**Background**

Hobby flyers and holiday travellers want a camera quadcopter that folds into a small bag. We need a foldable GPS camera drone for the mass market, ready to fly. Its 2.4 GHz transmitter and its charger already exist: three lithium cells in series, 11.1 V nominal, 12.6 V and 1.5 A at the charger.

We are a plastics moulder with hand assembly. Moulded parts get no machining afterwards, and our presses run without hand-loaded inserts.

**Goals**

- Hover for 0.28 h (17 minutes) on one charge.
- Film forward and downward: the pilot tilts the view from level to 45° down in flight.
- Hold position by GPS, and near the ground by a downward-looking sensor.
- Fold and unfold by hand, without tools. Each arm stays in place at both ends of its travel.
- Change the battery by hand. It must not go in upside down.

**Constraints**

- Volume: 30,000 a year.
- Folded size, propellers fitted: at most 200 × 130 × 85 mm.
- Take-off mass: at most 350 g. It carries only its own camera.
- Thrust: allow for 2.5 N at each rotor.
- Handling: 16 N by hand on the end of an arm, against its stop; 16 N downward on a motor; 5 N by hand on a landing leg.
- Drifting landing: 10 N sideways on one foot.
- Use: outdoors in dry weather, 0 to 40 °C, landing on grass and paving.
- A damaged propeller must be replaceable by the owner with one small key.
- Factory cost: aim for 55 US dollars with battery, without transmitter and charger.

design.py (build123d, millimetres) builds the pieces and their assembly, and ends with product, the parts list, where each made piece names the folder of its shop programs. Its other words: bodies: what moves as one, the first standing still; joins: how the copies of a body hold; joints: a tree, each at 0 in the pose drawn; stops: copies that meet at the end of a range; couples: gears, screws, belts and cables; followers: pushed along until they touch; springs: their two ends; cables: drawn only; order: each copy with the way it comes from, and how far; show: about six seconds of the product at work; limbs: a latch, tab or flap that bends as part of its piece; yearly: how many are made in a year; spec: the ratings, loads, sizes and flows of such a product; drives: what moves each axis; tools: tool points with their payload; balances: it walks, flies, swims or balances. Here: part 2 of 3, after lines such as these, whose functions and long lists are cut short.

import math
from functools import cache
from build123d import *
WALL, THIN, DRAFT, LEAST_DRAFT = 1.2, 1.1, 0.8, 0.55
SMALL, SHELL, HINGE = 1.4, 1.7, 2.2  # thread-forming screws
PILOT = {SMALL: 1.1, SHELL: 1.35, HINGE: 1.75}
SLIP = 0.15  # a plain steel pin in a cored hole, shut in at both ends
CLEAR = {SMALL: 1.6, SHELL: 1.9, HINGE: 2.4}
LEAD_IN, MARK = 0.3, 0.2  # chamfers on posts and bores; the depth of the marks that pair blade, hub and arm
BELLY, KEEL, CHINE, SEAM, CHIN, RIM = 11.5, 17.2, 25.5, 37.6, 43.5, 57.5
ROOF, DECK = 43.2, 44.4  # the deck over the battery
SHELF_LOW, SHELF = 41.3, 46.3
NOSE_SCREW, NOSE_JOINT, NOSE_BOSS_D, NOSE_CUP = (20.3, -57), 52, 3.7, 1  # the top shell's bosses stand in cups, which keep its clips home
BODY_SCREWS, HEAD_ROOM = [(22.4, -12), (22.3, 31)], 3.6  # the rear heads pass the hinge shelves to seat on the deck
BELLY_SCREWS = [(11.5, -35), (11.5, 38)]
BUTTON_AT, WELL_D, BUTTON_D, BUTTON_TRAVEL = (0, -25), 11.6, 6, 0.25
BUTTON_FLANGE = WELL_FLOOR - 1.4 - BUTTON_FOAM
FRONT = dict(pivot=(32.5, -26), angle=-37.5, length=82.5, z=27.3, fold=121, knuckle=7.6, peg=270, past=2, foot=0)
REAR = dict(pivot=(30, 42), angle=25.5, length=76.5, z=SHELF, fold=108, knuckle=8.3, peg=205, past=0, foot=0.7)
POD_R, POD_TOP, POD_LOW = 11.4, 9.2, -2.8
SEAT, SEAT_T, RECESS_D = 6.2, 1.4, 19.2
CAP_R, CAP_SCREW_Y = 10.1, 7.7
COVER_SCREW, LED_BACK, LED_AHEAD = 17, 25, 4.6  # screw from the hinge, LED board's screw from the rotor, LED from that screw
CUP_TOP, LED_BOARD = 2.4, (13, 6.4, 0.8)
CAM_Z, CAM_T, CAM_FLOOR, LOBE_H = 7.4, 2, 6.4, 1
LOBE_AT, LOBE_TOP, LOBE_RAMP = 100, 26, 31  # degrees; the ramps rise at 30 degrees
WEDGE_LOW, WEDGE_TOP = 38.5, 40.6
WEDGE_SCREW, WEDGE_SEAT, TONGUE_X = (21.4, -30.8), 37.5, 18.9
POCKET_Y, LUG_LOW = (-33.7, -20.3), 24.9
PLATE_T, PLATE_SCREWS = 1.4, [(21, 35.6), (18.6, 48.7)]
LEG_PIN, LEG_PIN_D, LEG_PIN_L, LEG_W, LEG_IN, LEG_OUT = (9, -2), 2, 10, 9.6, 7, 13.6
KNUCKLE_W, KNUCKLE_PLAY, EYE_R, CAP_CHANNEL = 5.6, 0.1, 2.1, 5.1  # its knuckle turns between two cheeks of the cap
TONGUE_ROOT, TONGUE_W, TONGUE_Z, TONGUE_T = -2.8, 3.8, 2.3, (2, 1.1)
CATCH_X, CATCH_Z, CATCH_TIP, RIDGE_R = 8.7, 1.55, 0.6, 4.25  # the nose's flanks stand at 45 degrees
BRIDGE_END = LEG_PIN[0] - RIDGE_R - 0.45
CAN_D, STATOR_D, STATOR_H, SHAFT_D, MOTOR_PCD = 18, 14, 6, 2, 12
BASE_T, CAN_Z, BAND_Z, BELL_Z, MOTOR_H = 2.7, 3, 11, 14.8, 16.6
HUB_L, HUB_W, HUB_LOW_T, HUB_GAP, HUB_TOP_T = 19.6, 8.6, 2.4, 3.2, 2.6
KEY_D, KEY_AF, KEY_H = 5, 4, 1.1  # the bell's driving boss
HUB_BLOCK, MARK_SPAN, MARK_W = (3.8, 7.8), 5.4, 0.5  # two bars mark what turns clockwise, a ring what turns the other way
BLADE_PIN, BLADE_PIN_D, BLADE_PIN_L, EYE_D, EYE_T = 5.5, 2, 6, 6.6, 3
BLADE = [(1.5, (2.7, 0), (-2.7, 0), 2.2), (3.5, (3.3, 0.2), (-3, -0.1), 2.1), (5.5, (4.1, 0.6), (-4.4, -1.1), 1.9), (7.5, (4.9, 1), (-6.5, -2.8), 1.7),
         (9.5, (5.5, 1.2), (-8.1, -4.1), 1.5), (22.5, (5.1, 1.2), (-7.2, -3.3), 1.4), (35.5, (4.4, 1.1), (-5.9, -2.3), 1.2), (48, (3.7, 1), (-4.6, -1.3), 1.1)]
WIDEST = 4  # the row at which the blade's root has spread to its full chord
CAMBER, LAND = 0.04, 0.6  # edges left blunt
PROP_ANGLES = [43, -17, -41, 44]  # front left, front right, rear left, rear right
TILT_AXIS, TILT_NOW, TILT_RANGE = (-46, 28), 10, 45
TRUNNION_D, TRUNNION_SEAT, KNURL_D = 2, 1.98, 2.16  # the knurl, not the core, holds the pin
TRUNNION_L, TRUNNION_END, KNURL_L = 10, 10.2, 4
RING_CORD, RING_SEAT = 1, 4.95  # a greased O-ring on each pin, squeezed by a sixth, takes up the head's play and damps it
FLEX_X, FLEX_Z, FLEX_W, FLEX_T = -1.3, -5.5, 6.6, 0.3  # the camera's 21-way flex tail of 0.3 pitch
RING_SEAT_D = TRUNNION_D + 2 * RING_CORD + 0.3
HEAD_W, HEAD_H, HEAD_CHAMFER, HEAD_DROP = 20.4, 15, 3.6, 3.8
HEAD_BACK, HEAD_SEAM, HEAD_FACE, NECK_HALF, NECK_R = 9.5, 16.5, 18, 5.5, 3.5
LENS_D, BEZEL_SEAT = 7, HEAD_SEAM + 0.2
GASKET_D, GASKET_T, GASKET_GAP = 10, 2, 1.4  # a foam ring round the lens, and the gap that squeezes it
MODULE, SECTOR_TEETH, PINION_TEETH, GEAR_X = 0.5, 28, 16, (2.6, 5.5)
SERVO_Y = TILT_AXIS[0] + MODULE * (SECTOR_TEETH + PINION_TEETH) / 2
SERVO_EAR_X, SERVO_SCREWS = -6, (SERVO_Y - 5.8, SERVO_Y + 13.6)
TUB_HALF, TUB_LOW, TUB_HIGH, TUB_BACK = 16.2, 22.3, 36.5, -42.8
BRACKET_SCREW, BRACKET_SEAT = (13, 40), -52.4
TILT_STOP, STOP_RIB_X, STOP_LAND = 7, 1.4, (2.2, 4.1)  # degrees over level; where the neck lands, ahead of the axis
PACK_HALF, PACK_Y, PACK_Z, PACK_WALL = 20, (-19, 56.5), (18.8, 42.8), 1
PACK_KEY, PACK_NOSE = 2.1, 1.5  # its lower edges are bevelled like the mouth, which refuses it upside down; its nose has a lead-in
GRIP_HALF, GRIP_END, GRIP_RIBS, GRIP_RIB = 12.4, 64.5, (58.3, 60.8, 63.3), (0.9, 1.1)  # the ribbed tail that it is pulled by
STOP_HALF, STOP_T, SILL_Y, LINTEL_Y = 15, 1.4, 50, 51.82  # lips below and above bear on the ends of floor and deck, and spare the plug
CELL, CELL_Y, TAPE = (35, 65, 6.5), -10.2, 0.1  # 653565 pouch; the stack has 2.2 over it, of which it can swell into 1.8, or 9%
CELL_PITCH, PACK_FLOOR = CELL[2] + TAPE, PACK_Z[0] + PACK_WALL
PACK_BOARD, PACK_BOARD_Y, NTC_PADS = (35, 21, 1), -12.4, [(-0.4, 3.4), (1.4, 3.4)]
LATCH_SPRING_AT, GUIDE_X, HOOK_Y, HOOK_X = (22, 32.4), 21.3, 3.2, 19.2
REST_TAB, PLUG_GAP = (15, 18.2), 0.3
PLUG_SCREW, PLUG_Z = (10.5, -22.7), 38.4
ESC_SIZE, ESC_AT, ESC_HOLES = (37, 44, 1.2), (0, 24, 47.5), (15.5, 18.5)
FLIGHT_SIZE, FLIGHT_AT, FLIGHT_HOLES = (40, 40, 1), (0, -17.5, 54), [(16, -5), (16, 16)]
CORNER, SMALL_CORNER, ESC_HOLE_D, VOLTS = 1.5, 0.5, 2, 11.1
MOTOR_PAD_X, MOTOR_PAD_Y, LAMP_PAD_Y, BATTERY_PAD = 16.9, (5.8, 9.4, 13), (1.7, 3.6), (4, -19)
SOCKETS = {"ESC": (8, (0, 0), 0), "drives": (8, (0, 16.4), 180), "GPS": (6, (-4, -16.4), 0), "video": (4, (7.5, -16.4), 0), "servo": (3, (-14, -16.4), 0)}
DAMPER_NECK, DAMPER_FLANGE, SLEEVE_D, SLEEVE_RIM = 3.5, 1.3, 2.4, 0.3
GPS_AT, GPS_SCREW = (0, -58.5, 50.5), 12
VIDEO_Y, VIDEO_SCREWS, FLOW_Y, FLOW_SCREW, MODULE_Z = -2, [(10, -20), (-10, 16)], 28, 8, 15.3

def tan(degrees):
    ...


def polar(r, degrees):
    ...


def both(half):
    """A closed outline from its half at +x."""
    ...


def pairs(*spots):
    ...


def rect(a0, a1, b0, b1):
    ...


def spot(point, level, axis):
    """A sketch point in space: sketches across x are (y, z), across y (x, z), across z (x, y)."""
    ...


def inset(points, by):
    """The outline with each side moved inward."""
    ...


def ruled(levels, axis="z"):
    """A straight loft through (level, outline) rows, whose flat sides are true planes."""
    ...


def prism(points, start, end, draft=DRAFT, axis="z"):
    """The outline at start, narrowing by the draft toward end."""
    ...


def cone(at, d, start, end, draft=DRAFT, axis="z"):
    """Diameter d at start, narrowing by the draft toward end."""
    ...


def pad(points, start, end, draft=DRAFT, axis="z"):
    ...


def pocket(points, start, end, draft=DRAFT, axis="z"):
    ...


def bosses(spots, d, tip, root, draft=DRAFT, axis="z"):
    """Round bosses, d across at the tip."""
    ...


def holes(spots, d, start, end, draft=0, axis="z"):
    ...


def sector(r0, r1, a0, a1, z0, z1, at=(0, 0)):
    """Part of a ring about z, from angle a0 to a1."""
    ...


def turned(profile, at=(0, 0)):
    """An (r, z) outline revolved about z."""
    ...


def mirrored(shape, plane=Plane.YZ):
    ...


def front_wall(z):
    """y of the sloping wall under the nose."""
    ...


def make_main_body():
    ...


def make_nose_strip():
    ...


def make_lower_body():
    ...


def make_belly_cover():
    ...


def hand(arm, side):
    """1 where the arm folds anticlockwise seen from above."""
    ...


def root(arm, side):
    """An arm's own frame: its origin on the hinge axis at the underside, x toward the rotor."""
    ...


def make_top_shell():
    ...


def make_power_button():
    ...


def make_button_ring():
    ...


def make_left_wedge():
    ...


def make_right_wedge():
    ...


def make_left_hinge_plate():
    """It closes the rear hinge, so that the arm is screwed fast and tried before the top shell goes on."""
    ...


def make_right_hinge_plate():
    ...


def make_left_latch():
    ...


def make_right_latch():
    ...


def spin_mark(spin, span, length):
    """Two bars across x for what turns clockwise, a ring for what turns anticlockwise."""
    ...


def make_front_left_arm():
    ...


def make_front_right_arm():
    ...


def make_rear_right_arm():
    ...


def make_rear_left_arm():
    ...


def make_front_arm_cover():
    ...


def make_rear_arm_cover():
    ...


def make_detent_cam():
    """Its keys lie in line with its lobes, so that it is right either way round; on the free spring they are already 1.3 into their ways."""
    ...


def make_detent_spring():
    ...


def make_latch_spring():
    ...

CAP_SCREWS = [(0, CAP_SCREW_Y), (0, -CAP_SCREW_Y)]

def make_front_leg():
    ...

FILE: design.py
def catch_flank(way, z):
    """A point of the catch's inner (-1) or outer (1) flank."""
    return (CATCH_X + way * (CATCH_TIP / 2 + z - CATCH_Z), z)


def make_pod_cap():
    low, (px, pz), seat = POD_LOW - 2.4, LEG_PIN, SEAT - SEAT_T
    inner, outer, wall = KNUCKLE_W / 2 + KNUCKLE_PLAY, LEG_PIN_L / 2, CAP_CHANNEL + THIN
    clear, tip = BRIDGE_END, catch_flank(1, TONGUE_Z)[0]
    tongue = [(-8.6, THIN), (TONGUE_ROOT, THIN), (TONGUE_ROOT, TONGUE_Z), catch_flank(-1, TONGUE_Z), catch_flank(-1, CATCH_Z), catch_flank(1, CATCH_Z), (tip, TONGUE_Z),
              (tip - 0.05, TONGUE_Z + TONGUE_T[1]), (TONGUE_ROOT, TONGUE_Z + TONGUE_T[0]), (-4.6, TONGUE_Z + TONGUE_T[0]), (-8.5, TONGUE_Z)]
    with BuildPart() as cap:
        bosses([(0, 0)], 2 * CAP_R, low, POD_LOW, 0)
        pad(rect(-12.2, -6, -7.4, 7.4), POD_LOW, POD_LOW - THIN)  # two toes bear on the arm's walls
        # A bridge over the channel in which the folded leg lies, thickened under the tongue's root
        add([cone((0, 0), 2 * CAP_R, POD_LOW, top) & prism(rect(-12, end, -wall, wall), POD_LOW, top) for end, top in ((7.9, THIN), (TONGUE_ROOT, TONGUE_Z))])
        pocket(rect(-13, 13, -CAP_CHANNEL, CAP_CHANNEL), low, 0)
        pocket(rect(clear, 13, -inner, inner), -0.1, THIN + 0.1, 0)
        add(prism(tongue, -TONGUE_W / 2, TONGUE_W / 2, 0, "y"))
        for side in (1, -1):  # the cheeks, whose posts carry the leg's load up to the motor seat
            with BuildSketch(Plane.XZ.offset(-side * (inner + outer) / 2)):
                with Locations(LEG_PIN):
                    Circle(EYE_R)
                Polygon((px - EYE_R, pz), (px + EYE_R, pz), (px + 1, 0), (px - 0.4, 0), (px - 0.4, THIN), (px - EYE_R, THIN), align=None)
            extrude(amount=(outer - inner) / 2, both=True)
            pad(rect(px - EYE_R, 7.85, side * (outer - 0.2), side * (wall - 0.2)), POD_LOW + 0.8, THIN - 0.1, 0)
            add(ruled([(z, rect(x, px - 0.4 - less, side * (inner + less), side * (outer - less))) for z, x, less in ((THIN - 0.1, clear + 0.2, 0.01), (3, 6.5, 0.04), (seat, 6.9, 0.07))]))
        holes([LEG_PIN], LEG_PIN_D + SLIP, -outer - 0.05, 2 * outer, axis="y")
        holes(CAP_SCREWS, 2.9, low, POD_LOW - THIN)
        holes(CAP_SCREWS, CLEAR[SMALL], low, POD_LOW)
    return cap.part


def leg_ridge():
    """The knuckle's outline: its ridge lies against the catch's inner flank when the leg is down, and against the outer one when it is folded."""
    px, pz = LEG_PIN

    def flank(way):
        foot = Vector(*catch_flank(way, CATCH_Z - 0.1)) - Vector(px, pz)
        up = Vector(way, 1).normalized()
        return foot, foot + up * (math.sqrt(foot.dot(up) ** 2 + RIDGE_R**2 - foot.length**2) - foot.dot(up))

    down, folded = flank(-1), [p.rotate(Axis.Z, 90) for p in flank(1)]
    crest = (down[1] + folded[1]).normalized() * RIDGE_R
    return [(px + p.X, pz + p.Y) for p in (*down, crest, *reversed(folded))]


def make_rear_leg():
    (px, pz), sole, heel, shoulder = LEG_PIN, -REAR["z"], POD_R - 0.04, LEG_PIN[1] - EYE_R - 0.2
    foot, top, crest, end, toe = leg_ridge()
    # Up the leg: height, inner and outer face, width
    rows = [(sole, 7.6, 10.6, 6.6), (-17.5, LEG_IN, 10.8, 8.2), (-12.5, LEG_IN, 12.3, 8.8), (pz, LEG_IN, LEG_OUT, LEG_W), (0, LEG_IN, LEG_OUT, LEG_W), (5.8, LEG_IN, LEG_OUT, 9)]
    with BuildPart() as leg:
        add(ruled([(z, [(x, y) for y, x in both([(w / 2 - 0.06, x0), (w / 2, px), (w / 2 - 0.08, x1 - 0.5), (w / 2 - 0.7, x1)])]) for z, x0, x1, w in rows]))
        # Room for the cap's cheeks, and the tail that lies against the pod
        pocket([(6, shoulder - 0.06), (heel, shoulder), (heel, -0.05), (heel - 0.06, 6), (6, 6)], -LEG_W, LEG_W, 0, "y")
        with BuildSketch(Plane.XZ):  # the knuckle
            with BuildLine():
                Polyline(end, toe, (LEG_IN, toe[1] - 1.4), (LEG_IN, shoulder - 0.2), (heel + 0.2, shoulder - 0.2), (heel + 0.2, foot[1]), foot, top)
                ThreePointArc(top, crest, end)
            make_face()
        extrude(amount=KNUCKLE_W / 2, both=True)
        pocket(rect(-3, 3, -12.5, shoulder - 1.1), LEG_IN - 0.1, heel - 0.1, LEAST_DRAFT, "x")  # cored
        holes([LEG_PIN], LEG_PIN_D + SLIP, -LEG_W, LEG_W, axis="y")
    return leg.part


# ---- Propellers
def blade_line(row, side, past=0):
    """Across a blade: its back (1), its face (-1) or the line between them (0), run on past the edges."""
    x, (y0, z0), (y1, z1), thick = row
    middle = (z0 + z1) / 2 + CAMBER * (y0 - y1) * min(x / 9, 1)
    return Edge.make_three_point_arc((x, y0 + past, z0 + side * LAND / 2), (x, (y0 + y1) / 2, middle + side * thick / 2), (x, y1 - past, z1 + side * LAND / 2))


def blade_body(spin):
    sections, mark = [], Pos(0, 0, EYE_T / 2) * spin_mark(spin, 4.6, 2.6)
    for row in BLADE:
        back, face = blade_line(row, 1), blade_line(row, -1)
        sections.append(Face(Wire([back, Edge.make_line(back @ 1, face @ 1), face, Edge.make_line(face @ 0, back @ 0)])))
    with BuildPart() as blade:
        with BuildSketch():  # the eye, and the tongue that runs from it into the blade
            Circle(EYE_D / 2)
            with Locations((8.4, 0.4)):
                Circle(1.8)
            Polygon((0, -2.6), (8.4, -1.35), (8.4, 2.15), (0, 2.8), align=None)
        extrude(amount=EYE_T / 2, both=True)
        add(prism([(-4, -EYE_T / 2), (6, -EYE_T / 2), (10.4, -0.9), (10.4, 0.4), (6, EYE_T / 2), (-4, EYE_T / 2)], -4, 4, 0, "y"), mode=Mode.INTERSECT)
        loft(sections[:WIDEST + 1])
        loft(sections[WIDEST:])
        pocket([(49, 3.2), (46.3, -3.2), (44, -5.8), (49, -5.8)], -5, 5, 0)  # raked tip
        holes([(0, 0)], BLADE_PIN_D + 0.2, -EYE_T, EYE_T)
        extrude(mark, amount=-MARK, mode=Mode.SUBTRACT)
    return blade.part


def make_ccw_blade():
    return blade_body(1)


def make_cw_blade():
    return mirrored(blade_body(-1), Plane.XZ)


def hub_key(play):
    with BuildSketch() as key:
        Circle((KEY_D + play) / 2)
        Rectangle(KEY_AF + play, 2 * KEY_D, mode=Mode.INTERSECT)
    return key.sketch


def make_lower_hub():
    key = hub_key(0.1)
    with BuildPart() as hub:
        with BuildSketch():
            SlotOverall(HUB_L, HUB_W)
        extrude(amount=HUB_LOW_T)
        chamfer(hub.edges().group_by(Axis.Z)[0], 0.4)
        extrude(key, amount=KEY_H + 0.1, mode=Mode.SUBTRACT)
        holes(pairs((BLADE_PIN, 0)), BLADE_PIN_D + SLIP, HUB_LOW_T, HUB_LOW_T - (BLADE_PIN_L - HUB_GAP) / 2)
        holes([(0, 0)], 1.8, 0, HUB_LOW_T)
    return hub.part


def upper_hub(spin):
    mark = Pos(0, 0, HUB_GAP + HUB_TOP_T) * spin_mark(spin, MARK_SPAN, 6.4)
    with BuildPart() as hub:
        with BuildSketch(Plane.XY.offset(HUB_GAP)):
            SlotOverall(HUB_L, HUB_W)
        extrude(amount=HUB_TOP_T)
        fillet(hub.edges().group_by(Axis.Z)[-1], 0.7)
        with BuildSketch():  # the block between the blades, which stops their swing
            RectangleRounded(*HUB_BLOCK, 0.6)
        extrude(amount=HUB_GAP, taper=-DRAFT)
        holes(pairs((BLADE_PIN, 0)), BLADE_PIN_D + SLIP, HUB_GAP, HUB_GAP + (BLADE_PIN_L - HUB_GAP) / 2 + 0.1)
        holes([(0, 0)], 3.2, HUB_GAP + HUB_TOP_T, HUB_GAP + HUB_TOP_T - 1.6)
        holes([(0, 0)], 1.8, 0, HUB_GAP + HUB_TOP_T)
        extrude(mark, amount=-MARK, mode=Mode.SUBTRACT)
    return hub.part


def make_upper_hub():
    return upper_hub(1)


def make_cw_upper_hub():
    return upper_hub(-1)


# ---- Motor 1406, a bought unit: its seat at z = 0, its leads toward -x
MOTOR_HOLES = [polar(MOTOR_PCD / 2, 45 + 90 * k) for k in range(4)]
STATOR_Z, BEARING_Z = 4.6, (0.9, 8.6)


def make_motor_base():
    with BuildPart() as base:
        with BuildSketch():
            Circle(CAN_D / 2 - 0.3)
            with PolarLocations(7.6, 4):
                Circle(2.6, mode=Mode.SUBTRACT)
        extrude(amount=BASE_T)
        bosses([(0, 0)], 6, BASE_T, BEARING_Z[1] + 2.5, 0)
        holes([(0, 0)], 4.2, 0, MOTOR_H)
        holes([(0, 0)], 5, 0, BEARING_Z[0] + 2.5)
        holes([(0, 0)], 5, BEARING_Z[1], MOTOR_H)
        holes(MOTOR_HOLES, 2, 0, BASE_T)
    return base.part


def make_motor_stator():
    with BuildPart() as stator:
        with BuildSketch(Plane.XY.offset(STATOR_Z)):
            Circle(STATOR_D / 2)
            Circle(STATOR_D / 2 - 0.6, mode=Mode.SUBTRACT)
            with PolarLocations(STATOR_D / 2, 9):
                Rectangle(2, 1, mode=Mode.SUBTRACT)
            Circle(3.7)
        extrude(amount=STATOR_H)
        for k in range(9):  # a coil on each tooth
            add(Rot(0, 0, 20 + 40 * k) * ruled([(3.4, rect(-1.1, 1.1, STATOR_Z - 0.5, STATOR_Z + STATOR_H + 0.5)), (6.4, rect(-1.8, 1.8, STATOR_Z - 1, STATOR_Z + STATOR_H + 1))], "x"))
        holes([(0, 0)], 6, 0, MOTOR_H)
    return stator.part


def make_motor_bearing():
    with BuildPart() as bearing:  # MR52ZZ, 2 x 5 x 2.5
        add(turned([(1, 0), (2.5, 0), (2.5, 2.5), (2.1, 2.5), (2.1, 2.4), (1.4, 2.4), (1.4, 2.5), (1, 2.5)]))
    return bearing.part


def make_motor_can():
    with BuildPart() as can:
        add(turned([(CAN_D / 2 - 0.7, CAN_Z), (CAN_D / 2, CAN_Z), (CAN_D / 2, BAND_Z), (CAN_D / 2 - 0.7, BAND_Z)]))
        add([sector(STATOR_D / 2 + 0.3, CAN_D / 2 - 0.6, 30 * k + 2, 30 * k + 28, STATOR_Z, STATOR_Z + STATOR_H) for k in range(12)])  # magnets
    return can.part


def make_motor_bell():
    key, r = hub_key(0), CAN_D / 2
    with BuildPart() as bell:
        add(turned([(0, 0.1), (SHAFT_D / 2, 0.1), (SHAFT_D / 2, 0.45), (0.75, 0.45), (0.75, 0.9), (SHAFT_D / 2, 0.9), (SHAFT_D / 2, BEARING_Z[1] + 2.5), (1.4, BEARING_Z[1] + 2.5), (2.5, 12.5),
                    (2.5, BELL_Z), (r - 1.3, BELL_Z), (r - 0.7, BAND_Z), (r, BAND_Z), (r, BELL_Z), (r - 0.6, BELL_Z), (r - 0.6, MOTOR_H - 0.5), (r - 1.1, MOTOR_H), (0, MOTOR_H)]))
        add([sector(3.8, 7.2, 60 * k + 10, 60 * k + 50, BELL_Z - 0.1, MOTOR_H) for k in range(6)], mode=Mode.SUBTRACT)
        extrude(Pos(0, 0, MOTOR_H) * key, amount=KEY_H)
        holes([(0, 0)], 1.6, MOTOR_H + KEY_H, MOTOR_H - 3)
    return bell.part


def make_motor_clip():
    with BuildPart() as clip:  # DIN 6799, groove 1.5
        with BuildSketch():
            Circle(2)
            Circle(0.75, mode=Mode.SUBTRACT)
            Polygon((0, -0.55), (2.2, -0.8), (2.2, 0.8), (0, 0.55), align=None, mode=Mode.SUBTRACT)
        extrude(amount=0.4)
    return clip.part


# ---- Camera, from the tilt axis, looking level toward -y
def gear_teeth(teeth, first, count, x0, x1, backlash=0.06):
    """Involute teeth of 20 degrees about the x axis on their root circle, the first at that angle from +y."""
    pitch = MODULE * teeth / 2
    base, foot, tip = pitch * math.cos(math.radians(20)), pitch - 1.25 * MODULE, pitch + MODULE

    def half(r):
        roll = math.acos(min(base / r, 1))
        return math.degrees((math.pi * MODULE / 2 - backlash) / (2 * pitch) + tan(20) - math.radians(20) - math.tan(roll) + roll)

    radii = [max(base, foot) + (tip - max(base, foot)) * (k / 4) ** 1.5 for k in range(5)]
    solids = []
    for k in range(count):
        at = first + k * 360 / teeth
        up, down = ([spot(polar(r, at + way * half(r)), x0, "x") for r in radii] for way in (-1, 1))
        inner = [spot(polar(foot - 0.2, at + way * half(radii[0])), x0, "x") for way in (-1, 1)]
        edges = [Edge.make_spline(up), Edge.make_line(up[-1], down[-1]), Edge.make_spline(down), *Wire.make_polygon([down[0], inner[1], inner[0], up[0]], close=False).edges()]
        solids.append(Solid.extrude(Face(Wire(edges)), (x1 - x0, 0, 0)))
    return solids


def head_outline(less=0):
    w, h, c = HEAD_W / 2, HEAD_H / 2, HEAD_CHAMFER
    return inset(both([(w - c, -HEAD_DROP - h), (w, -HEAD_DROP - h + c), (w, -HEAD_DROP + h - c), (w - c, -HEAD_DROP + h)]), less)


FLEX_SLOT = rect(FLEX_X - FLEX_W / 2 - 0.4, FLEX_X + FLEX_W / 2 + 0.4, FLEX_Z - 0.8, FLEX_Z + 0.8)


def make_camera_body():
    step, middle = 360 / SECTOR_TEETH, -TILT_RANGE / 2
    with BuildPart() as body:
        pad(head_outline(), -HEAD_SEAM, -HEAD_BACK, axis="y")
        add(ruled([(-HEAD_BACK, rect(-NECK_HALF - 0.12, NECK_HALF + 0.12, -NECK_R - 0.9, NECK_R + 0.1)), (0, rect(-NECK_HALF, NECK_HALF, -NECK_R, NECK_R))], "y"))
        bosses([(0, 0)], 2 * NECK_R, -NECK_HALF, NECK_HALF, 0, "x")
        # Gear sector, the module's room and the slot for its flex, the neck's core, seats for the trunnion pins and their rings
        foot = MODULE * (SECTOR_TEETH / 2 - 1.25)
        pad([polar(3, middle - 50), *[polar(foot, middle + k * step / 2) for k in range(-5, 6)], polar(3, middle + 50)], *GEAR_X, 0, "x")
        add(gear_teeth(SECTOR_TEETH, middle - 2 * step, 5, *GEAR_X))
        pocket(head_outline(THIN), -HEAD_SEAM, -HEAD_BACK - THIN, axis="y")
        pocket(rect(-4.4, 4.4, -2.6, 2.3), -HEAD_BACK - THIN, -2.4, axis="y")
        pocket(FLEX_SLOT, -HEAD_BACK - THIN, -HEAD_BACK, 0, "y")
        for side in (1, -1):
            holes([(0, 0)], RING_SEAT_D, side * (NECK_HALF + 0.2), side * RING_SEAT, axis="x")
        holes([(0, 0)], TRUNNION_SEAT, -NECK_HALF - 1, NECK_HALF + 1, axis="x")
    return body.part


def make_camera_bezel():
    lens = [(0, -HEAD_DROP)]
    with BuildPart() as bezel:
        pad(head_outline(), -HEAD_SEAM, -HEAD_FACE - 0.4, 10, "y")
        pocket(head_outline(1.5), -HEAD_FACE - 0.4, -HEAD_FACE + 0.1, 30, "y")
        pad(head_outline(THIN + 0.05), -HEAD_SEAM, -HEAD_SEAM + 1, 3, "y")  # spigot
        pocket(head_outline(2 * THIN), -HEAD_SEAM + 1, -BEZEL_SEAT, 0, "y")
        bosses(lens, 10.4, -HEAD_FACE - 1.2, -HEAD_FACE + 0.2, 3, "y")
        bosses(lens, 9, -HEAD_FACE - 2.6, -HEAD_FACE - 1.2, 3, "y")
        holes(lens, LENS_D + 0.1, -HEAD_FACE - 3, -HEAD_SEAM, axis="y")  # M7 lens barrel
    return bezel.part


def make_camera_module():
    back, lens = -HEAD_BACK - THIN, [(0, -HEAD_DROP)]
    with BuildPart() as module:
        pad(head_outline(1.4), back, back - 0.8, 0, "y")
        pad(rect(-4.3, 4.3, -HEAD_DROP - 4.3, -HEAD_DROP + 4.3), back - 0.8, GASKET_GAP - BEZEL_SEAT, 0, "y")
        pad(rect(FLEX_X - FLEX_W / 2, FLEX_X + FLEX_W / 2, FLEX_Z - FLEX_T / 2, FLEX_Z + FLEX_T / 2), back, -HEAD_BACK + 1, 0, "y")
        bosses(lens, LENS_D, -HEAD_FACE - 2.3, back - 1, 0, "y")
        holes(lens, 4.4, -HEAD_FACE - 2.3, -HEAD_FACE - 1.9, 60, "y")
    return module.part


def make_lens_gasket():
    lens, holder = [(0, -HEAD_DROP)], GASKET_GAP - BEZEL_SEAT
    with BuildPart() as gasket:  # presses the module onto the head's back wall
        bosses(lens, GASKET_D, holder - GASKET_T, holder, 0, "y")
        holes(lens, LENS_D, holder - GASKET_T, holder, axis="y")
    return gasket.part


def make_tilt_ring():
    with BuildPart() as ring:
        Torus((TRUNNION_D + RING_CORD) / 2, RING_CORD / 2)
    return ring.part


def make_camera_bracket():
    (y, z), gap, proud = TILT_AXIS, NECK_HALF + 0.35, THIN
    flange = both([(16.2, 20.8), (18, 22.6), (18.2, 42.6)])
    low, high = 20, CHIN
    with BuildPart() as bracket:
        pad(flange, -56, -43, 0, "y")
        add(prism([(front_wall(low), low), (front_wall(high), high), (front_wall(high) - proud, high), (front_wall(low) - proud, low)], -20, 20, 0, "x"), mode=Mode.INTERSECT)
        behind = prism([(front_wall(low) - 0.5, low), (front_wall(high) - 0.5, high), (-40, high), (-40, low)], -20, 20, 0, "x")
        add(prism(rect(-TUB_HALF, TUB_HALF, TUB_LOW, TUB_HIGH), -50, TUB_BACK, axis="y") & behind)
        pocket([(-13, TUB_LOW + 1), (13, TUB_LOW + 1), (15.2, 25), (15.2, 34), (13.5, TUB_HIGH - 1), (-13.5, TUB_HIGH - 1), (-15.2, 34), (-15.2, 25)], -52, TUB_BACK - THIN, axis="y")
        for side in (1, -1):  # the barrel that the camera turns in
            cheek = cone(TILT_AXIS, 7.8, side * 5, side * 11, 0, "x") + prism(rect(side * 5, side * 11, z - 3.95, z + 3.95), TUB_BACK, y, 0.5, "y")
            add(cheek & prism(rect(side * 5.5, side * 10, z - 5, z + 5), TUB_BACK - 0.5, -51, axis="y"))
        pocket(rect(-gap, gap, 19, z + 6), -52, TUB_BACK + 1, LEAST_DRAFT, "y")
        # The head's upper stop: its land lies flat on the neck, and behind that it clears the barrel
        (y1, z1), (y0, z0) = ((y - ahead, z + NECK_R + 0.05 + ahead * tan(TILT_STOP + 0.5)) for ahead in STOP_LAND)
        stop = prism([(y0, TUB_HIGH - 0.5), (y0, z0), (y1, z1), (TUB_BACK, z1 - 0.06), (TUB_BACK, TUB_HIGH - 0.5)], -gap, gap, 0, "x")
        add([stop & prism(rect(x - THIN / 2, x + THIN / 2, z, TUB_HIGH), TUB_BACK, y0, LEAST_DRAFT, "y") for x in (STOP_RIB_X, -STOP_RIB_X)])
        holes([TILT_AXIS], TRUNNION_D + 0.2, -20, 20, axis="x")
        # Screw seats, and the frame that carries the servo
        add([cone(at, 4, BRACKET_SEAT, -49, 0, "y") - Pos(0, 0.5, 0) * behind for at in pairs(BRACKET_SCREW)])
        holes(pairs(BRACKET_SCREW), CLEAR[SMALL], BRACKET_SEAT, -48, axis="y")
        add(ruled([(TUB_BACK - 0.5, rect(SERVO_EAR_X - 3.5, SERVO_EAR_X, z - 5.6, z + 5.6)), (SERVO_Y + 15.6, rect(SERVO_EAR_X - 3.15, SERVO_EAR_X - 0.25, z - 5.3, z + 5.3))], "y"))
        bosses([(SERVO_SCREWS[1], z)], 3, SERVO_EAR_X, SERVO_EAR_X - 0.5, 0, "x")
        pocket(rect(SERVO_Y - 4.25, SERVO_Y + 12.05, z - 4.25, z + 4.25), SERVO_EAR_X - 4, SERVO_EAR_X + 1, 0, "x")
        holes([(at, z) for at in SERVO_SCREWS], PILOT[SMALL], SERVO_EAR_X - 4, SERVO_EAR_X + 1, axis="x")
    return bracket.part


def make_servo_case():
    with BuildPart() as case:  # 2 g servo, from its output axis
        pad(rect(-4.1, 11.9, -4.1, 4.1), -13, -1.5, 0, "x")
        pad(rect(-7.3, 15.1, -3.5, 3.5), SERVO_EAR_X, SERVO_EAR_X + 1, 0, "x")
        bosses([(0, 0)], 6.4, 2, -1.5, 0, "x")
        holes([(0, 0)], 3.05, 2, -2, axis="x")
        holes([(at - SERVO_Y, 0) for at in SERVO_SCREWS], CLEAR[SMALL], SERVO_EAR_X, SERVO_EAR_X + 1, axis="x")
    return case.part


def make_servo_output():
    with BuildPart() as shaft:
        bosses([(0, 0)], 3, GEAR_X[1] - 1, -2, 0, "x")
        pocket(rect(-2, 2, 1.1, 2), GEAR_X[0], GEAR_X[1], 0, "x")
        holes([(0, 0)], PILOT[SMALL], GEAR_X[1], 0.5, axis="x")
    return shaft.part


def make_pinion():
    # A gap faces the sector's middle tooth at half tilt
    first = 180 + 180 / PINION_TEETH + (TILT_RANGE / 2 - TILT_NOW) * SECTOR_TEETH / PINION_TEETH
    with BuildPart() as pinion:
        bosses([(0, 0)], MODULE * (PINION_TEETH - 2.5), *GEAR_X, 0, "x")
        add(gear_teeth(PINION_TEETH, first, PINION_TEETH, *GEAR_X))
        add(cone((0, 0), 3.05, GEAR_X[0], GEAR_X[1] - 1, 0, "x") - prism(rect(-2, 2, 1.12, 2), 0, 9, 0, "x"), mode=Mode.SUBTRACT)
        holes([(0, 0)], CLEAR[SMALL], *GEAR_X, axis="x")
    return pinion.part


# ---- Battery
LID_Z, STACK_TOP = PACK_Z[1] - PACK_WALL, PACK_FLOOR + 3 * CELL_PITCH


def pack_plan(less=0):
    (y0, y1), w = PACK_Y, PACK_HALF
    return inset(both([(w - 2, y0), (w, y0 + 3), (w, y1 - 2.2), (w - 1.8, y1), (GRIP_HALF, y1), (GRIP_HALF, GRIP_END)]), less)


def tray_form(wall=0):
    """The tray with its keyed lower edges and its nose's lead-in; with a wall, the room in it."""
    low, front, top = PACK_Z[0], PACK_Y[0], LID_Z + 5
    across = both([(PACK_HALF - PACK_KEY, low), (PACK_HALF + 1, low + PACK_KEY + 1), (PACK_HALF + 1, top)])
    along = [(front + PACK_NOSE, low), (GRIP_END + 2, low), (GRIP_END + 2, top), (front - 1, top), (front - 1, low + PACK_NOSE + 1)]
    return prism(pack_plan(wall), LID_Z, low - 1, LEAST_DRAFT) & prism(inset(across, wall), -30, 70, 0, "y") & prism(inset(along, wall), -30, 30, 0, "x")


def make_battery_tray():
    low, ribs = PACK_Z[0], []
    for side in (1, -1):  # behind the latch's groove, and the board's slot
        ribs.append(prism(rect(side * 17.95, side * 19.5, HOOK_Y - 1.6, HOOK_Y + 4.6), PACK_FLOOR - 0.1, LID_Z, LEAST_DRAFT))
        ribs += [prism(rect(side * 16.6, side * 19.4, y, y + 1.3), PACK_FLOOR - 0.1, LID_Z - 1.2, LEAST_DRAFT) for y in (PACK_BOARD_Y - PACK_BOARD[2] - 1.3, PACK_BOARD_Y)]
    with BuildPart() as tray:
        add(tray_form())
        add(tray_form(PACK_WALL).cut(*ribs), mode=Mode.SUBTRACT)
        for side in (1, -1):
            pocket(rect(side * 18.88, side * 22, HOOK_Y - 0.55, HOOK_Y + 3.6), low, LID_Z, LEAST_DRAFT)  # the latch's groove
            for y in GRIP_RIBS:
                pad(rect(side * (GRIP_HALF - 0.7), side * (GRIP_HALF + GRIP_RIB[0]), y, y + GRIP_RIB[1]), LID_Z, low + 0.5, LEAST_DRAFT)
        pad(rect(-STOP_HALF, STOP_HALF, SILL_Y, SILL_Y + STOP_T), low, KEEL, LEAST_DRAFT)
        pocket(both([(7.1, PLUG_Z - 3.3), (7.25, LID_Z + 1)]), PACK_Y[0] - 1, PACK_Y[0] + 2, 0, "y")
    return tray.part


def make_battery_lid():
    top = PACK_Z[1]
    with BuildPart() as lid:
        pad(pack_plan(), LID_Z, top, 3)
        pad(rect(-STOP_HALF, STOP_HALF, LINTEL_Y, LINTEL_Y + STOP_T), top, DECK + 0.8, LEAST_DRAFT)
        for side in (1, -1):  # tongues that locate it in the tray
            for y0, y1 in ((-9, 0.5), (9, 52)):
                pad(rect(side * 17.9, side * 18.9, y0, y1), LID_Z, LID_Z - 1, 0)
        pad(rect(-10, 10, GRIP_END - 2.1, GRIP_END - 1.1), LID_Z, LID_Z - 0.7, 0)
    return lid.part


def slab(size):
    with BuildPart() as part:
        Box(*size, align=(Align.CENTER, Align.CENTER, Align.MIN))
    return part.part


def make_cell():
    with BuildPart() as cell:  # on its double-sided tape
        add(Pos(0, 0, TAPE) * slab(CELL))
        fillet(cell.edges().filter_by(Axis.Y), 1.5)
        add(slab((CELL[0] - 5, CELL[1] - 5, TAPE)))
    return cell.part


def make_cell_pad():
    return slab((30, 50, LID_Z - STACK_TOP))


def make_tab_spacer():
    """It keeps the board off the pouches while the tabs are soldered on the bench, and afterwards."""
    return slab((18, CELL_Y - PACK_BOARD_Y, 12))


def make_thermistor():
    return slab((3.6, 5, 0.5))


def make_battery_socket():
    with BuildPart() as socket:
        pad(rect(-7, 7, PLUG_Z - 3.2, PLUG_Z + 2.3), PACK_Y[0], PACK_BOARD_Y - PACK_BOARD[2], 0, "y")
        for x in (-5, -2.5, 0, 2.5, 5):
            pocket(rect(x - 0.3, x + 0.3, PLUG_Z - 2.2, PLUG_Z + 1.2), PACK_Y[0], PACK_Y[0] + 5, 0, "y")
    return socket.part

def make_battery_plug():
    with BuildPart() as plug:
        pad(rect(-7.5, 7.5, -26, PACK_Y[0] - PLUG_GAP), PLUG_Z - 3.2, ROOF, 0)
        pad(rect(-13, 13, -25.2, -20.2), ROOF - 1.5, ROOF, 0)
        holes(pairs(PLUG_SCREW), CLEAR[SHELL], ROOF - 1.5, ROOF)
        for x in (-5, 5):
            pad(rect(x - 0.3, x + 0.3, PLUG_Z - 2, PLUG_Z + 1), PACK_Y[0] - PLUG_GAP, PACK_Y[0] + 4.5, 0, "y")
    return plug.part


# ---- Boards and bought modules
def board(size, spots=(), d=ESC_HOLE_D, corner=CORNER):
    with BuildPart() as bare:
        with BuildSketch():
            RectangleRounded(*size[:2], corner)
            if spots:
                with Locations(*spots):
                    Circle(d / 2, mode=Mode.SUBTRACT)
        extrude(amount=size[2])
    return bare.part


ESC_SPOTS = pairs((ESC_HOLES[0], ESC_HOLES[1]), (ESC_HOLES[0], -ESC_HOLES[1]))
LED_HOLE = (-3.5, 0)


def make_esc_board():
    return board(ESC_SIZE, ESC_SPOTS)


def make_flight_board():
    return board(FLIGHT_SIZE, pairs(*FLIGHT_HOLES), DAMPER_NECK)


def make_battery_board():
    return board(PACK_BOARD, corner=SMALL_CORNER)


def make_led_board():
    return board(LED_BOARD, [LED_HOLE], CLEAR[SMALL], SMALL_CORNER)


def make_damper():
    t, f, r = FLIGHT_SIZE[2], DAMPER_FLANGE, DAMPER_NECK / 2
    with BuildPart() as damper:
        add(turned([(SLEEVE_D / 2, -f), (2.4, -f), (2.4, 0), (r, 0), (r, t), (2.4, t), (2.4, t + f), (SLEEVE_D / 2, t + f)]))
    return damper.part


def make_damper_sleeve():
    """The screw clamps through it, and it sets the grommet's squeeze."""
    low, top, bore = -DAMPER_FLANGE, FLIGHT_SIZE[2] + DAMPER_FLANGE, 0.9
    with BuildPart() as sleeve:
        add(turned([(bore, low), (SLEEVE_D / 2, low), (SLEEVE_D / 2, top), (2.4, top), (2.4, top + SLEEVE_RIM), (bore, top + SLEEVE_RIM)]))
    return sleeve.part


def make_strain_relief():
    """A bead of silicone over one arm's five soldered wires."""
    with BuildPart() as bead:
        with BuildSketch():
            with Locations((0, (LAMP_PAD_Y[0] + MOTOR_PAD_Y[-1]) / 2)):
                SlotCenterToCenter(MOTOR_PAD_Y[-1] - LAMP_PAD_Y[0], 2.8, rotation=90)
        extrude(amount=2.2)
        fillet(bead.edges().group_by(Axis.Z)[-1], 1)
    return bead.part


SWITCH_TOP = BUTTON_FLANGE - 1.2 - FLIGHT_AT[2] - FLIGHT_SIZE[2]


def make_power_switch():
    with BuildPart() as switch:
        add(slab((5.2, 5.2, 1.5)))
        holes([(0, 0)], 2.1, 1.5, 1 - BUTTON_TRAVEL)
    return switch.part


def make_switch_plunger():
    with BuildPart() as plunger:
        bosses([(0, 0)], 2, SWITCH_TOP, 1, 0)
    return plunger.part


def make_gps_module():
    with BuildPart() as module:
        add(board((29, 20, 0.8), pairs((GPS_SCREW, 0)), CLEAR[SHELL]))
        pad(rect(-9, 9, -9, 9), 0.8, 4.8, 0)  # ceramic patch
        pad(rect(-7, 7, -7, 4), 0, -2, 0)  # receiver and compass under their shield
        pad(rect(-4, 4, 5.5, 10), 0, -2.9, 0)  # six-pin socket
    return module.part


def make_video_module():
    with BuildPart() as module:  # seen from its screw seats, parts downward
        add(board((26, 42, 0.8), [(x, VIDEO_Y - y) for x, y in VIDEO_SCREWS], CLEAR[SMALL]))
        pad(rect(-11, 11, -14, 14), 0.8, 2.1, 0)  # shield
        pad(rect(-10, 7, 16.5, 21), 0.8, 2.4, 0)  # sockets
    return module.part


def make_flow_camera():
    with BuildPart() as module:
        add(board((20, 10, 0.8), pairs((FLOW_SCREW, 0)), CLEAR[SMALL]))
        pad(rect(-3.5, 3.5, -3.5, 3.5), 0.8, 2.5, 0)
        bosses([(0, 0)], 5, 3.6, 2.5, 0)
    return module.part


SPREADER, AERIAL_SIZE, PLUG_BACK = (26, 30, 0.61), (0.5, 4, 17), 4.4


def make_heat_spreader():
    return board(SPREADER)


def make_aerial():
    return slab(AERIAL_SIZE)


def loom_socket(ways):
    """A JST SH side-entry socket with its plug, the wires leaving toward -y."""
    with BuildPart() as socket:
        pad(rect(-ways / 2 - 1, ways / 2 + 1, -2.6, 1.7), 0, 2.9, 0)
        pad(rect(-ways / 2 - 0.4, ways / 2 + 0.4, -PLUG_BACK, -2.6), 0.3, 2.7, 0)
    return socket.part


# ---- Standard parts
def pan_screw(d, length, head, high, point):
    with BuildPart() as screw:
        add(turned([(0, -length), (point[0], -length), (d / 2, point[1] - length), (d / 2, 0), (head / 2, 0), (head / 2, 0.55 * high), (0.33 * head, high), (0, high)]))
        for turn in (0, 90):  # cross recess
            add(Rot(0, 0, turn) * prism(both([(0.08 * head, 0.35 * high), (0.26 * head, high)]), -0.07 * head, 0.07 * head, 0, "y"), mode=Mode.SUBTRACT)
    return screw.part


def tapping_screw(d, length):
    return pan_screw(d, length, round(1.9 * d, 1), 0.83 * d, (0.1 * d, 0.8 * d))


def make_motor_screw():
    """Its dry nylon patch locks it and leaves the ABS alone; 0.06 N m gives 150 N, or 10 MPa under the washer head."""
    with BuildPart() as screw:
        add(pan_screw(2, 4, 4, 1.5, (0.75, 0.25)))
        add(turned([(0, 0), (2.5, 0), (2.5, 0.35), (0, 0.35)]))
    return screw.part


def make_hub_screw():
    """Its dry nylon patch locks it in the bell, so that the owner needs only the key."""
    with BuildPart() as screw:
        add(turned([(0, -8), (0.6, -8), (0.8, -7.8), (0.8, 0), (1.5, 0), (1.5, 1.45), (1.4, 1.6), (0, 1.6)]))
        pocket([polar(1.5 / math.sqrt(3), 60 * k) for k in range(6)], 1.6, 0.7, 0)
    return screw.part


def make_trunnion_pin():
    with BuildPart() as pin:
        add(dowel(TRUNNION_D, TRUNNION_L))
        with BuildSketch(Plane.XY.offset(0.4)):  # straight knurl
            Polygon(*[polar((KNURL_D, TRUNNION_D - 0.04)[k % 2] / 2, 15 * k) for k in range(24)], align=None)
        extrude(amount=KNURL_L)
    return pin.part


def dowel(d, length):
    with BuildPart() as pin:
        Cylinder(d / 2, length, align=(Align.CENTER, Align.CENTER, Align.MIN))
        chamfer(pin.edges().filter_by(GeomType.CIRCLE), 0.1 * d)
    return pin.part


# ---- Where things stand: front left, front right, rear left, rear right
ARMS = [("front left", FRONT, 1), ("front right", FRONT, -1), ("rear left", REAR, 1), ("rear right", REAR, -1)]
OVER = Rot(180, 0, 0)
ROOTS = [root(arm, side) for _, arm, side in ARMS]
PODS = [at * Pos(arm["length"], 0) for at, (_, arm, _) in zip(ROOTS, ARMS)]
SEATS = [at * Pos(0, 0, SEAT) for at in PODS]
BELLS = [Location(at.position, (0, 0, angle)) for at, angle in zip(SEATS, PROP_ANGLES)]
HUBS = [at * Pos(0, 0, MOTOR_H) for at in BELLS]
EYES = [[at * Rot(0, 0, turn) * Pos(BLADE_PIN, 0, HUB_LOW_T + HUB_GAP / 2) for turn in (0, 180)] for at in HUBS]
LED_BOARDS = [at * Pos(-LED_BACK - LED_HOLE[0], 0, CUP_TOP + LED_BOARD[2]) * OVER for at in PODS]
CAMERA = Pos(0, *TILT_AXIS) * Rot(TILT_NOW, 0, 0)
SERVO = Pos(0, SERVO_Y, TILT_AXIS[1])
FLIGHT_SPOTS = [(x, FLIGHT_AT[1] + y) for x, y in pairs(*FLIGHT_HOLES)]
SWITCH = Pos(*BUTTON_AT, FLIGHT_AT[2] + FLIGHT_SIZE[2])
PACK_BOARD_AT = Pos(0, PACK_BOARD_Y, PACK_FLOOR + PACK_BOARD[1] / 2) * Rot(90, 0, 0)
TAB_Z = [PACK_FLOOR + (k + 1) * CELL_PITCH - CELL[2] / 2 for k in range(3)]
NTC_AT = (0.5, CELL_Y + 5, STACK_TOP)
AERIAL = Pos(7.9, 0, 6 - FRONT["z"]) * Rot(0, 0.87, 0) * Pos(-AERIAL_SIZE[0] / 2, 0)
ESC_TOP, FLIGHT_TOP = Pos(*ESC_AT) * Pos(0, 0, ESC_SIZE[2]), Pos(*FLIGHT_AT) * Pos(0, 0, FLIGHT_SIZE[2])
SOCKET_AT = {name: (ESC_TOP if name == "ESC" else FLIGHT_TOP) * Pos(*at) * Rot(0, 0, turn) for name, (_, at, turn) in SOCKETS.items()}

if __name__ == "__main__":
    short, small = tapping_screw(SMALL, 4), tapping_screw(SMALL, 5)
    screw5, screw6, screw8, hinge_screw = tapping_screw(SHELL, 5), tapping_screw(SHELL, 6), tapping_screw(SHELL, 8), tapping_screw(HINGE, 9.5)
    front_cover, rear_cover, cam, spring, latch_spring = make_front_arm_cover(), make_rear_arm_cover(), make_detent_cam(), make_detent_spring(), make_latch_spring()
    front_leg, cap, rear_leg, led_board, aerial = make_front_leg(), make_pod_cap(), make_rear_leg(), make_led_board(), make_aerial()
    base, stator, bearing, can, bell, clip = make_motor_base(), make_motor_stator(), make_motor_bearing(), make_motor_can(), make_motor_bell(), make_motor_clip()
    lower_hub, cw_hub, ccw_hub, cw, ccw = make_lower_hub(), make_cw_upper_hub(), make_upper_hub(), make_cw_blade(), make_ccw_blade()
    motor_screw, hub_screw, cell, damper = make_motor_screw(), make_hub_screw(), make_cell(), make_damper()
    blade_pin, leg_pin, trunnion = dowel(BLADE_PIN_D, BLADE_PIN_L), dowel(LEG_PIN_D, LEG_PIN_L), make_trunnion_pin()
    tilt_ring, sleeve, relief = make_tilt_ring(), make_damper_sleeve(), make_strain_relief()
    assembly = Compound(children=[
        Location() * make_main_body(),  # Main body-1
        Location() * make_top_shell(),  # Top shell-1
        Location() * make_lower_body(),  # Lower body-1
        Location() * make_belly_cover(),  # Belly cover-1
        Location() * make_nose_strip(),  # Nose strip-1
        Location() * make_left_wedge(),  # Left wedge-1
        Location() * make_right_wedge(),  # Right wedge-1
        Location() * make_left_hinge_plate(),  # Left hinge plate-1
        Location() * make_right_hinge_plate(),  # Right hinge plate-1
        *[Pos(x, y, RIM + PLATE_T) * screw6 for x, y in pairs(*PLATE_SCREWS)],  # Plate screw
        Location() * make_left_latch(),  # Left latch-1
        Location() * make_right_latch(),  # Right latch-1
        *[Pos(side * GUIDE_X, *LATCH_SPRING_AT) * Rot(0, side * 90, 0) * latch_spring for side in (1, -1)],  # Latch spring
        Pos(*BUTTON_AT) * make_power_button(),  # Power button-1
        Pos(*BUTTON_AT, BUTTON_FLANGE) * make_button_ring(),  # Button ring-1
        ROOTS[0] * make_front_left_arm(),  # Front left arm-1
        ROOTS[1] * make_front_right_arm(),  # Front right arm-1
        ROOTS[2] * make_rear_left_arm(),  # Rear left arm-1
        ROOTS[3] * make_rear_right_arm(),  # Rear right arm-1
        *[at * front_cover for at in ROOTS[:2]],  # Front arm cover
        *[at * rear_cover for at in ROOTS[2:]],  # Rear arm cover
        *[at * Pos(0, 0, THIN) * spring for at in ROOTS],  # Detent spring
        *[at * Pos(0, 0, CAM_Z) * Rot(0, 0, hand(arm, side) * LOBE_AT) * cam for at, (_, arm, side) in zip(ROOTS, ARMS)],  # Detent cam
        *[at * front_leg for at in PODS[:2]],  # Front leg
        *[at * AERIAL * aerial for at in PODS[:2]],  # Aerial
        *[at * cap for at in PODS[2:]],  # Pod cap
        *[at * rear_leg for at in PODS[2:]],  # Rear leg
        *[at * Pos(LEG_PIN[0], LEG_PIN_L / 2, LEG_PIN[1]) * Rot(90, 0, 0) * leg_pin for at in PODS[2:]],  # Leg pin
        *[at * led_board for at in LED_BOARDS],  # LED board
        *[at * base for at in SEATS],  # Motor base
        *[at * stator for at in SEATS],  # Motor stator
        *[at * Pos(0, 0, z) * bearing for at in SEATS for z in BEARING_Z],  # Motor bearing
        *[at * can for at in BELLS],  # Motor can
        *[at * bell for at in BELLS],  # Motor bell
        *[at * Pos(0, 0, 0.5) * clip for at in BELLS],  # Motor clip
        *[at * lower_hub for at in HUBS],  # Lower hub
        *[HUBS[k] * Pos(0, 0, HUB_LOW_T) * cw_hub for k in (0, 3)],  # CW upper hub
        *[HUBS[k] * Pos(0, 0, HUB_LOW_T) * ccw_hub for k in (1, 2)],  # Upper hub
        *[at * cw for k in (0, 3) for at in EYES[k]],  # CW blade
        *[at * ccw for k in (1, 2) for at in EYES[k]],  # CCW blade
        *[at * Pos(0, 0, -BLADE_PIN_L / 2) * blade_pin for eyes in EYES for at in eyes],  # Blade pin
        *[at * Pos(0, 0, HUB_LOW_T + HUB_GAP + HUB_TOP_T - 1.6) * hub_screw for at in HUBS],  # Hub screw
        *[at * Pos(x, y, -SEAT_T) * OVER * motor_screw for at in SEATS for x, y in MOTOR_HOLES],  # Motor screw
        *[at * Pos(x, 0, CUP_TOP - THIN) * OVER * small for at, (_, arm, _) in zip(ROOTS, ARMS) for x in (COVER_SCREW, arm["length"] - LED_BACK)],  # Cover screw
        *[at * Pos(x, y, POD_LOW - THIN + 1.3 * (k < 2)) * OVER * small for k, at in enumerate(PODS) for x, y in CAP_SCREWS],  # Cap screw
        *[Pos(at.position.X, at.position.Y, z) * OVER * hinge_screw for at, z in zip(ROOTS, (LUG_LOW, LUG_LOW, SHELF - 1.8, SHELF - 1.8))],  # Hinge screw
        *[Pos(x, y, WEDGE_TOP) * hinge_screw for x, y in pairs(WEDGE_SCREW)],  # Wedge screw
        *[Pos(x, y, DECK) * screw6 for x, y in pairs(*BODY_SCREWS)],  # Body screw
        *[Pos(x, y, NOSE_JOINT - WALL) * OVER * screw6 for x, y in pairs(NOSE_SCREW)],  # Nose screw
        *[Pos(x, y, BELLY) * OVER * screw5 for x, y in pairs(*BELLY_SCREWS)],  # Belly screw
        Location() * make_camera_bracket(),  # Camera bracket-1
        *[Pos(x, BRACKET_SEAT, z) * Rot(90, 0, 0) * small for x, z in pairs(BRACKET_SCREW)],  # Bracket screw
        CAMERA * make_camera_body(),  # Camera body-1
        CAMERA * make_camera_bezel(),  # Camera bezel-1
        CAMERA * make_camera_module(),  # Camera module-1
        CAMERA * make_lens_gasket(),  # Lens gasket-1
        *[CAMERA * Rot(0, side * 90, 0) * Pos(0, 0, TRUNNION_END - TRUNNION_L) * trunnion for side in (1, -1)],  # Trunnion pin
        *[CAMERA * Rot(0, side * 90, 0) * Pos(0, 0, RING_SEAT + 0.42 * RING_CORD) * tilt_ring for side in (1, -1)],  # Tilt ring
        SERVO * make_servo_case(),  # Servo case-1
        SERVO * make_servo_output(),  # Servo output-1
        SERVO * make_pinion(),  # Pinion-1
        SERVO * Pos(GEAR_X[1], 0) * Rot(0, 90, 0) * short,  # Pinion screw-1
        *[Pos(SERVO_EAR_X + 1, y, TILT_AXIS[1]) * Rot(0, 90, 0) * short for y in SERVO_SCREWS],  # Servo screw
        Location() * make_battery_tray(),  # Battery tray-1
        Location() * make_battery_lid(),  # Battery lid-1
        *[Pos(0, CELL_Y + CELL[1] / 2, PACK_FLOOR + k * CELL_PITCH) * cell for k in range(3)],  # Cell
        Pos(0, CELL_Y + CELL[1] - 29, STACK_TOP) * make_cell_pad(),  # Cell pad-1
        Pos(0, (CELL_Y + PACK_BOARD_Y) / 2, PACK_FLOOR + 0.6) * make_tab_spacer(),  # Tab spacer-1
        Pos(*NTC_AT) * make_thermistor(),  # Thermistor-1
        PACK_BOARD_AT * make_battery_board(),  # Battery board-1
        Location() * make_battery_socket(),  # Battery socket-1
        Location() * make_battery_plug(),  # Battery plug-1
        *[Pos(x, y, ROOF - 1.5) * OVER * screw5 for x, y in pairs(PLUG_SCREW)],  # Plug screw
        Pos(*ESC_AT) * make_esc_board(),  # ESC board-1
        *[Pos(*ESC_AT) * Pos(x, y, ESC_SIZE[2]) * screw5 for x, y in ESC_SPOTS],  # ESC screw
        *[ESC_TOP * Pos(side * MOTOR_PAD_X, 0) * Rot(0, 0, turn) * relief for turn in (180, 0) for side in (1, -1)],  # Strain relief
        Pos(*FLIGHT_AT) * make_flight_board(),  # Flight board-1
        *[Pos(x, y, FLIGHT_AT[2]) * damper for x, y in FLIGHT_SPOTS],  # Damper
        *[Pos(x, y, FLIGHT_AT[2]) * sleeve for x, y in FLIGHT_SPOTS],  # Damper sleeve
        *[Pos(x, y, FLIGHT_AT[2] + FLIGHT_SIZE[2] + DAMPER_FLANGE + SLEEVE_RIM) * screw8 for x, y in FLIGHT_SPOTS],  # Damper screw
        *[SOCKET_AT[name] * loom_socket(8) for name in ("ESC", "drives")],  # Eight-way socket
        SOCKET_AT["GPS"] * loom_socket(6),  # Six-way socket-1
        SOCKET_AT["video"] * loom_socket(4),  # Four-way socket-1
        SOCKET_AT["servo"] * loom_socket(3),  # Three-way socket-1
        SWITCH * make_power_switch(),  # Power switch-1
        SWITCH * make_switch_plunger(),  # Switch plunger-1
        Pos(*GPS_AT) * make_gps_module(),  # GPS module-1
        *[Pos(*GPS_AT) * Pos(x, y, 0.8) * screw5 for x, y in pairs((GPS_SCREW, 0))],  # GPS screw
        Pos(0, VIDEO_Y, MODULE_Z) * OVER * make_video_module(),  # Video module-1
        Pos(0, VIDEO_Y, MODULE_Z - 2.1) * OVER * make_heat_spreader(),  # Heat spreader-1
        Pos(0, FLOW_Y, MODULE_Z) * OVER * make_flow_camera(),  # Flow camera-1
        *[Pos(x, y, MODULE_Z - 0.8) * OVER * short for x, y in (*VIDEO_SCREWS, *pairs((FLOW_SCREW, FLOW_Y)))],  # Module screw
    ])


# ---- The product
WHITE, GREY, BLACK = "#f4f4f2 plastic", "#46565e plastic", "#1b1b1d plastic"
MOTOR = "brushless outrunner motor 1406, 2000 rpm/V, 11.1 V 6 A"
TILT_SERVO = "micro servo 2 g, 5 V, 0.02 N m"
TACT_SWITCH = "tactile switch 5.2 x 5.2, 12 V 50 mA"
X, Y, Z = [1, 0, 0], [0, 1, 0], [0, 0, 1]


def made(name, material, finish, **more):
    return {name: {"folder": name.lower().replace(" ", "_"), "material": material, "finish": finish, **more}}


def copies(name, *numbers):
    return [f"{name}-{n}" for n in numbers]


def place(at, x=0, y=0, z=0):
    return list((at * Pos(x, y, z)).position)


def way(at, x=0, y=0, z=0):
    return list((at * Pos(x, y, z)).position - at.position)


def put(names, direction=None, travel=20, **more):
    return {"put": names if isinstance(names, list) else [names], **({"from": direction, "travel": travel} if direction else {}), **more}


def back(direction):
    return [-v for v in direction]


pieces = {
    **made("Top shell", "ABS", WHITE), **made("Power button", "ABS", BLACK), **made("Nose strip", "PC", "#2a2c30 plastic"),
    **{k: v for name in ("Main body", "Lower body", "Front left arm", "Front right arm", "Rear left arm", "Rear right arm", "Front arm cover", "Rear arm cover", "Battery tray", "Battery lid")
       for k, v in made(name, "ABS", GREY).items()},
    **{k: v for name in ("Belly cover", "Left latch", "Right latch", "Front leg", "Rear leg", "Camera bracket", "Camera body", "Camera bezel")
       for k, v in made(name, "ABS", BLACK).items()},
    **{k: v for name in ("Left wedge", "Right wedge", "Left hinge plate", "Right hinge plate") for k, v in made(name, "PA6", BLACK).items()},
    **{k: v for name in ("Lower hub", "Upper hub", "CW upper hub", "CW blade", "CCW blade", "Pod cap") for k, v in made(name, "PA6-GF30", "#262628 plastic").items()},
    **made("Detent cam", "acetal (POM)", WHITE), **made("Pinion", "acetal (POM)", WHITE),
    **made("Detent spring", "stainless steel 304", "steel"), **made("Latch spring", "stainless steel 304", "steel"),
    **made("Heat spreader", "aluminium 5052-H32", "aluminium"),
    **{k: v for name in ("ESC board", "Flight board", "Battery board", "LED board") for k, v in made(name, "FR4", "green plastic").items()},
    "Motor base": {"bought": MOTOR, "material": "aluminium", "finish": "black paint", "grams": 1.3,
                   "threads": [{"male": False, "d": 2, "pitch": 0.4, "from": [x, y, 0], "to": [x, y, BASE_T]} for x, y in MOTOR_HOLES]},
    "Motor stator": {"bought": MOTOR, "material": "copper", "finish": "copper", "grams": 5.5},
    "Motor bearing": {"bought": MOTOR, "material": "steel", "finish": "steel", "grams": 0.2},
    "Motor can": {"bought": MOTOR, "material": "steel", "finish": "black paint", "grams": 4.2},
    "Motor bell": {"bought": MOTOR, "material": "aluminium", "finish": "aluminium", "grams": 1.7,
                   "threads": [{"male": False, "d": 1.6, "pitch": 0.35, "from": [0, 0, MOTOR_H + KEY_H], "to": [0, 0, MOTOR_H - 3]}]},
    "Motor clip": {"bought": MOTOR, "material": "steel", "finish": "steel", "grams": 0.03},
    "Servo case": {"bought": TILT_SERVO, "material": "plastic", "finish": "#24407a plastic", "grams": 2},
    "Servo output": {"bought": TILT_SERVO, "material": "acetal", "finish": WHITE, "grams": 0.1},
    "Camera module": {"bought": "camera module 1080p with M7 lens and 21-way flex tail, 3.3 V", "material": "plastic", "finish": "#101014 plastic", "grams": 1.8},
    "Video module": {"bought": "5 GHz Wi-Fi video module, 5 V 1.5 W", "material": "FR4", "finish": "steel", "grams": 5},
    "Flow camera": {"bought": "optical flow camera module 480p, 5 V", "material": "FR4", "finish": BLACK, "grams": 0.8},
    "GPS module": {"bought": "GPS and compass module with 18 x 18 patch, 5 V", "material": "ceramic", "finish": "#c9a98a plastic", "grams": 8},
    "Aerial": {"bought": "5 GHz strip aerial with coaxial lead", "material": "FR4", "finish": BLACK, "grams": 0.3},
    "Cell": {"bought": "lithium polymer pouch cell 653565, 3.7 V 1500 mAh 20C", "material": "aluminium", "finish": "aluminium", "grams": 36},
    "Cell pad": {"bought": "soft open-cell PU foam pad 30 x 50 x 3", "material": "foam", "finish": "black rubber", "grams": 0.1},
    "Tab spacer": {"bought": "self-adhesive EVA foam pad 18 x 12 x 2.2", "material": "foam", "finish": "black rubber", "grams": 0.05},
    "Thermistor": {"bought": "film thermistor NTC 10k with leads", "material": "plastic", "finish": "#c08a2a plastic", "grams": 0.05},
    "Battery socket": {"bought": "blade battery socket, 5 way, 2.5 pitch, 25 A", "material": "plastic", "finish": BLACK, "grams": 1},
    "Battery plug": {"bought": "blade battery plug, 2 way, 25 A", "material": "plastic", "finish": BLACK, "grams": 1.6},
    "Power switch": {"bought": TACT_SWITCH, "material": "plastic", "finish": "steel", "grams": 0.1},
    "Switch plunger": {"bought": TACT_SWITCH, "material": "plastic", "finish": BLACK, "grams": 0.02},
    **{f"{word}-way socket": {"bought": f"JST SH {n}-way socket with plug, 1 A", "material": "plastic", "finish": "#e8e0c8 plastic", "grams": 0.2} for word, n in (("Eight", 8), ("Six", 6), ("Four", 4), ("Three", 3))},
    "Damper": {"bought": "silicone damping grommet for a 3.5 hole", "material": "silicone", "finish": "#3c78c8 rubber", "grams": 0.06},
    "Blade pin": {"bought": "ISO2338 2x6"}, "Leg pin": {"bought": "ISO2338 2x10"}, "Tilt ring": {"bought": "ORING 2x1"},
    "Trunnion pin": {"bought": "knurled steel pin 2 x 10", "material": "steel", "finish": "blackened steel", "grams": 0.2},
    "Damper sleeve": {"bought": "flanged brass spacer 1.8 x 2.4 x 3.9", "material": "brass", "finish": "brass", "grams": 0.1},
    "Button ring": {"bought": "self-adhesive PU foam ring 6.4 x 8.4 x 1", "material": "foam", "finish": "black rubber", "grams": 0.01},
    "Lens gasket": {"bought": "PU foam ring 7 x 10 x 2", "material": "foam", "finish": "black rubber", "grams": 0.02},
    "Strain relief": {"bought": "neutral-cure silicone adhesive", "material": "silicone", "finish": "#e0e0dc rubber", "grams": 0.08},
    "Hub screw": {"bought": "socket screw M1.6x8, 1.5 hexagon, with nylon locking patch", "material": "steel", "finish": "blackened steel", "grams": 0.2,
                  "threads": [{"male": True, "d": 1.6, "pitch": 0.35, "from": [0, 0, 0], "to": [0, 0, -8]}]},
    "Motor screw": {"bought": "washer-head screw M2x4, cross recess, with nylon locking patch", "material": "steel", "finish": "zinc steel", "grams": 0.2,
                    "threads": [{"male": True, "d": 2, "pitch": 0.4, "from": [0, 0, 0], "to": [0, 0, -4]}]},
    **{f"{name} screw": {"bought": "TAPPING 2.2x9.5", "finish": "blackened steel"} for name in ("Hinge", "Wedge")}, "Damper screw": {"bought": "TAPPING 1.7x8"},
    **{f"{name} screw": {"bought": "TAPPING 1.4x4"} for name in ("Pinion", "Servo", "Module")},
    **{f"{name} screw": {"bought": "TAPPING 1.4x5", "finish": "blackened steel"} for name in ("Cover", "Cap", "Bracket")},
    **{f"{name} screw": {"bought": "TAPPING 1.7x5"} for name in ("Belly", "Plug", "ESC", "GPS")},
    **{f"{name} screw": {"bought": "TAPPING 1.7x6"} for name in ("Body", "Nose", "Plate")},
}

FLIGHT_SOCKETS = ["Eight-way socket-2", "Six-way socket-1", "Four-way socket-1", "Three-way socket-1"]
RELIEFS = copies("Strain relief", 1, 2, 3, 4)
bodies = {"airframe": ["Main body-1"]}
